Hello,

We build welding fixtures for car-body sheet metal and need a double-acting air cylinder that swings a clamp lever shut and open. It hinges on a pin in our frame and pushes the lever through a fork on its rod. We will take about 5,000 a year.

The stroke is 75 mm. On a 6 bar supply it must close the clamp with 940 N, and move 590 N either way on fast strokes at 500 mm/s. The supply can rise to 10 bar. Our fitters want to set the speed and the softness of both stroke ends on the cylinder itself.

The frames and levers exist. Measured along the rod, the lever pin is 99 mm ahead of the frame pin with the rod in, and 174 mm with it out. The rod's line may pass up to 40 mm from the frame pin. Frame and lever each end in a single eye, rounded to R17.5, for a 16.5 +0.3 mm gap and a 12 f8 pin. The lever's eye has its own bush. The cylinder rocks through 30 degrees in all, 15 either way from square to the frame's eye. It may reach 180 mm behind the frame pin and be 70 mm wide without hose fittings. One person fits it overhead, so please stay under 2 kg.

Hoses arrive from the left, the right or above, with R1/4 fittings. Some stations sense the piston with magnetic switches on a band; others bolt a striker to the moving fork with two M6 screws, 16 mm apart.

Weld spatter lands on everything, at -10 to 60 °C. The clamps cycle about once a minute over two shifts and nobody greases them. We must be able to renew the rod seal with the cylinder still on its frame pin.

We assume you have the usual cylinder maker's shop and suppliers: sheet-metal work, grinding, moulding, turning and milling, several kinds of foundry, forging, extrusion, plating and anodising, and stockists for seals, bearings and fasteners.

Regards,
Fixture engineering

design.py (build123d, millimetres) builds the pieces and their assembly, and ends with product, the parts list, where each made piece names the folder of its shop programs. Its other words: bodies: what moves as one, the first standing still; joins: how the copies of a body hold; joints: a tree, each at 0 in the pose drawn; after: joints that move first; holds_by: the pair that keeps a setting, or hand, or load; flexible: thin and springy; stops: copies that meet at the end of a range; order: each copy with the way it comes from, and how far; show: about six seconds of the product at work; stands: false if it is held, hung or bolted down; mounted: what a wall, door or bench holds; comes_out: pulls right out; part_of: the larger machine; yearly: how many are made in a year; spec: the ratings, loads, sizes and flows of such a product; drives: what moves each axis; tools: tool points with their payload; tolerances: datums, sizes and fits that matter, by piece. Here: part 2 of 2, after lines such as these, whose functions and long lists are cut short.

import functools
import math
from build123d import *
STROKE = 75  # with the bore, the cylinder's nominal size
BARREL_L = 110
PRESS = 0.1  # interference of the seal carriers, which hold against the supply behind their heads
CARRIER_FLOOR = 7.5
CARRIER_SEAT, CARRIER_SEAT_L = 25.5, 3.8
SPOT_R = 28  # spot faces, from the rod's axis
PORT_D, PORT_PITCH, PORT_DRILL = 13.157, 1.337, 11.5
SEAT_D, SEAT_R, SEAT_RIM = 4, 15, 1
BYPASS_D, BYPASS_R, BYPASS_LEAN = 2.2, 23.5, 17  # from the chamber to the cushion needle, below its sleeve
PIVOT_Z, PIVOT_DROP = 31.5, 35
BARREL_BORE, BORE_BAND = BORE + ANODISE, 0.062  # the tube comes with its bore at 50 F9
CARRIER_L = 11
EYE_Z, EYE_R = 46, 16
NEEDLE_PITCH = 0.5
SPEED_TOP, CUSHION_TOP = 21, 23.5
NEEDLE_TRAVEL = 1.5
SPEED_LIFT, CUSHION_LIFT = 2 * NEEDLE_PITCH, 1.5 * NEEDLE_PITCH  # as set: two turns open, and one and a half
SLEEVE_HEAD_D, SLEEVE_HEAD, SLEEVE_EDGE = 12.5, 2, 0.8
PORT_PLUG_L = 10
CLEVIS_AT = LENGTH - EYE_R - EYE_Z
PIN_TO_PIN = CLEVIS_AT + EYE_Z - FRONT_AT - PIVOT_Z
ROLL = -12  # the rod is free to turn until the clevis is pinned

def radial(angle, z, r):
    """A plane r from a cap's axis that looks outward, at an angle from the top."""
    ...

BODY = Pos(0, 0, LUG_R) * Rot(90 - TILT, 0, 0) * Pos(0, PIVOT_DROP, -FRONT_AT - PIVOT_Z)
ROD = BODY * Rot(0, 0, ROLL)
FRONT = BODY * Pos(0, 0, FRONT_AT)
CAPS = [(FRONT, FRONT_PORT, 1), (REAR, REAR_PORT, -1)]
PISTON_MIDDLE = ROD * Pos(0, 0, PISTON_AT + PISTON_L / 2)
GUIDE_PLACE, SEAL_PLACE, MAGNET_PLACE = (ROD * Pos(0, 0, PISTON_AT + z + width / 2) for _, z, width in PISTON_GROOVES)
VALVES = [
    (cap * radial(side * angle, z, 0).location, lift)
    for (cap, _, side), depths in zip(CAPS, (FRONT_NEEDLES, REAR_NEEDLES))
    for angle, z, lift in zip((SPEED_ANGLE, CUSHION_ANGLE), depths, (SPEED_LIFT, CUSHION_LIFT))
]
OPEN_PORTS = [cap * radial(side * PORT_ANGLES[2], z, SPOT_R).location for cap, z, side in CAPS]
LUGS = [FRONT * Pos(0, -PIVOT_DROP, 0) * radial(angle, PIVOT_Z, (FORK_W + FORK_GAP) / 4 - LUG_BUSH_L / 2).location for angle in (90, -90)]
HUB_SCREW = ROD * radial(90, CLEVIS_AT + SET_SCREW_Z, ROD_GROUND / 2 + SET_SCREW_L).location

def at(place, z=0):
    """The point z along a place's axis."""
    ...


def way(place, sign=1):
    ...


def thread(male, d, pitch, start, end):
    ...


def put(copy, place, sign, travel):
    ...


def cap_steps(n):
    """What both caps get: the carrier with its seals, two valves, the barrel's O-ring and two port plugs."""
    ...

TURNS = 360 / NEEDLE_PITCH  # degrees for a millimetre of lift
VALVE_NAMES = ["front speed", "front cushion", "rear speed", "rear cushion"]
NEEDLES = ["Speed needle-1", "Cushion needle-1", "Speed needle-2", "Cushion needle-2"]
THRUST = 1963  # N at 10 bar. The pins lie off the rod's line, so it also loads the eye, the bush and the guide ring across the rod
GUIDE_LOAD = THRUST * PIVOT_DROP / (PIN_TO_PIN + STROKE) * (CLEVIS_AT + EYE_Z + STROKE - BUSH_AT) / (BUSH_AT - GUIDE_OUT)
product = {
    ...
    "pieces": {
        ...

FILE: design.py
        "Port plug": {"bought": "taper screw plug DIN906 R1/4, steel, hexagon socket 7", "material": "mild steel S235", "finish": "zinc steel", "grams": 8.1,
                      "threads": [{**thread(True, PORT_D, PORT_PITCH, (0, 0, 0), (0, 0, -PORT_PLUG_L)), "taper": "1:16"}]},
        "Set screw": {"bought": "ISO4026 M4x5"},
    },
    "tolerances": {
        "Seal carrier": {"features": [{"at": [(CARRIER_SEAT + PRESS) / 2, 0, (CARRIER_FLOOR + CARRIER_L) / 2], "size": "h7"}]},
        "Barrel": {"features": [{"at": [BARREL_BORE / 2, 0, BARREL_L / 2], "size": [0, BORE_BAND]}]},  # before the coat
    },
    "bodies": {
        "body": ["Front cap-1"],
        "piston rings": ["Guide ring-1", "Piston seal-1"],
        "rod": ["Rod-1", "Piston-1", "Piston O-ring-1", "Magnet ring-1", "Cushion plug-1", "Cushion nut-1", "Bumper-1", "Bumper-2", "Clevis-1", "Set screw-1"],
        **{f"{name} needle": [NEEDLES[n - 1], f"Needle O-ring-{n}"] for n, name in enumerate(VALVE_NAMES, 1)},
        **{f"{name} nut": [f"Lock nut-{n}"] for n, name in enumerate(VALVE_NAMES, 1)},
    },
    # Both caps, the needle sleeves, the seal nut, the cushion nut, the clevis and its set screw go in with thread locker, the port plugs with sealant: listed as plain threads
    "joins": [
        *[[copy, "Front cap-1", "press"] for copy in ("Rod bush-1", "Lug bush-1", "Lug bush-2", "Seal carrier-1")],
        ["Seal carrier-2", "Rear cap-1", "press"],
    ],
    # The rod slides and turns in one pair of bearings. In use the body also rocks in its lug bushes and the lever turns in the clevis;
    # those pins and their mates belong to the fixture, so the front cap counts as fixed and both pivots as bare bores
    "joints": [
        {"name": "stroke", "type": "slide", "on": "body", "moves": "piston rings", "at": at(PISTON_MIDDLE), "axis": way(BODY), "range": [0, STROKE]},
        {"name": "roll", "type": "hinge", "on": "piston rings", "moves": "rod", "at": at(PISTON_MIDDLE), "axis": way(BODY), "holds_by": ["Piston seal-1", "Piston-1"]},
        *[{"name": f"{name} lock", "type": "screw", "on": f"{name} needle", "moves": f"{name} nut", "at": at(valve, SPOT_R), "axis": way(valve), "pitch": NEEDLE_PITCH,
           "range": [0, (SEAT_R + lift + top - SPOT_R - SLEEVE_HEAD) * TURNS], "comes_out": True, "holds_by": [f"Lock nut-{n}", f"Needle sleeve-{n}"]}
          for n, (name, (valve, lift), top) in enumerate(zip(VALVE_NAMES, VALVES, (SPEED_TOP, CUSHION_TOP) * 2), 1)],
        *[{"name": name, "type": "screw", "on": "body", "moves": f"{name} needle", "at": at(valve, SPOT_R), "axis": way(valve), "pitch": NEEDLE_PITCH,
           "range": [-lift * TURNS, (NEEDLE_TRAVEL - lift) * TURNS], "after": {f"{name} lock": NEEDLE_TRAVEL * TURNS}, "holds_by": [f"Lock nut-{n}", f"Needle sleeve-{n}"]}
          for n, (name, (valve, lift)) in enumerate(zip(VALVE_NAMES, VALVES), 1)],
    ],
    "stops": [
        {"joint": "stroke", "at": 0, "between": ["Bumper-2", "Seal carrier-2"]},
        {"joint": "stroke", "at": STROKE, "between": ["Bumper-1", "Seal carrier-1"]},
    ],
    # Supply: filtered air at 1 to 10 bar from the fixture's 5/2 valve, by a hose to the far port of each cap; nothing is electric.
    # In: port, gallery, past the check seal's lip, piston face. Out: pocket, speed needle, gallery, port.
    # Once a plug has shut the pocket: bypass, cushion needle, pocket. The fixture's stop circuit dumps or traps the air.
    "drives": [{"joint": "stroke", "by": ["Barrel-1", "Piston seal-1"], "rated": 1178, "peak": THRUST, "speed": 500, "brake": False}],
    # The drive is the piston in its barrel, named by its seal. It pushes 1178 N at 6 bar and 1963 N at 10, and pulls 990 and 1649
    "tools": [{"on": "Clevis-1", "at": at(ROD, CLEVIS_AT + EYE_Z), "payload_kg": 60}],  # a push or pull of 590 N on fast strokes, not a mass that is carried
    "order": [
        {"put": ["Front cap-1"]},
        put("Rod bush-1", FRONT, -1, 55),
        put("Rod seal-1", FRONT, 1, 20),
        {"group": "seal nut", "steps": [{"put": ["Seal nut-1"]}, put("Scraper-1", FRONT, 1, 6)]},
        put("@seal nut", FRONT, 1, 20),
        *[put(f"Lug bush-{n}", lug, 1, 15) for n, lug in enumerate(LUGS, 1)],
        *cap_steps(1),
        {"group": "rod", "steps": [
            {"put": ["Rod-1"]},
            put("Cushion plug-1", ROD, -1, 70),
            put("Bumper-1", ROD, -1, 45),
            {"group": "piston", "steps": [
                {"put": ["Piston-1"]},
                put("Piston O-ring-1", ROD, -1, 12),
                put("Piston seal-1", ROD, 1, 10),
                put("Magnet ring-1", ROD, 1, 6),
                put("Guide ring-1", ROD, -1, 12),
            ]},
            put("@piston", ROD, -1, 45),
            put("Bumper-2", ROD, -1, 30),
            put("Cushion nut-1", ROD, -1, 30),
        ]},
        put("@rod", ROD, -1, 120),
        put("Barrel-1", BODY, -1, 130),
        {"group": "rear cap", "steps": [{"put": ["Rear cap-1"]}, *cap_steps(2)]},
        put("@rear cap", BODY, -1, 30),
        put("Clevis-1", ROD, 1, 30),
        put("Set screw-1", HUB_SCREW, 1, 12),
    ],
    "show": [
        {"move": {"roll": -ROLL}, "seconds": 0.6},
        {"move": {"stroke": STROKE}, "seconds": 1.4},
        {"move": {"stroke": 0}, "seconds": 1.4},
        {"move": {"stroke": STROKE}, "seconds": 1},
        {"move": {"stroke": 0}, "seconds": 1},
        {"move": {"roll": 0}, "seconds": 0.6},
    ],
    "stands": False,
    "mounted": ["Front cap-1"],
    "spec": {
        "grams": 1700,
        "mates": [["Front cap-1", "Rp1/4"], ["Rear cap-1", "Rp1/4"], ["Clevis-1", "M6"]],
        "work": [{"drive": "stroke", "by": "fluid", "out": "stroke", "travel": STROKE, "newtons": 940, "rated": 1178}],
        "loads": [
            {"in": "Barrel-1", "bar": 10},
            {"on": "Clevis-1", "newtons": THRUST, "way": way(BODY, -1), "at": at(ROD, CLEVIS_AT + EYE_Z)},
            {"on": "Clevis-1", "newtons": THRUST * PIVOT_DROP / PIN_TO_PIN, "way": list(BODY.y_axis.direction * -1), "at": at(ROD, CLEVIS_AT + EYE_Z)},  # rod in
            {"on": "Guide ring-1", "newtons": GUIDE_LOAD, "way": list(BODY.y_axis.direction * -1), "at": at(GUIDE_PLACE)},  # rod out, clamping
        ],
        "flows": [  # the exhaust of each chamber, which its speed needle throttles and shuts
            {"of": "air", "bar": 10, "in": at(cap * radial(180, -0.25, BYPASS_R).location), "out": at(port, -3),
             "open": {"stroke": STROKE / 2, name: (NEEDLE_TRAVEL - SPEED_LIFT) * TURNS}, "shut": {"stroke": STROKE / 2, name: -SPEED_LIFT * TURNS}}
            for port, (cap, _, _), name in zip(OPEN_PORTS, CAPS, VALVE_NAMES[::2])
        ],
    },
}
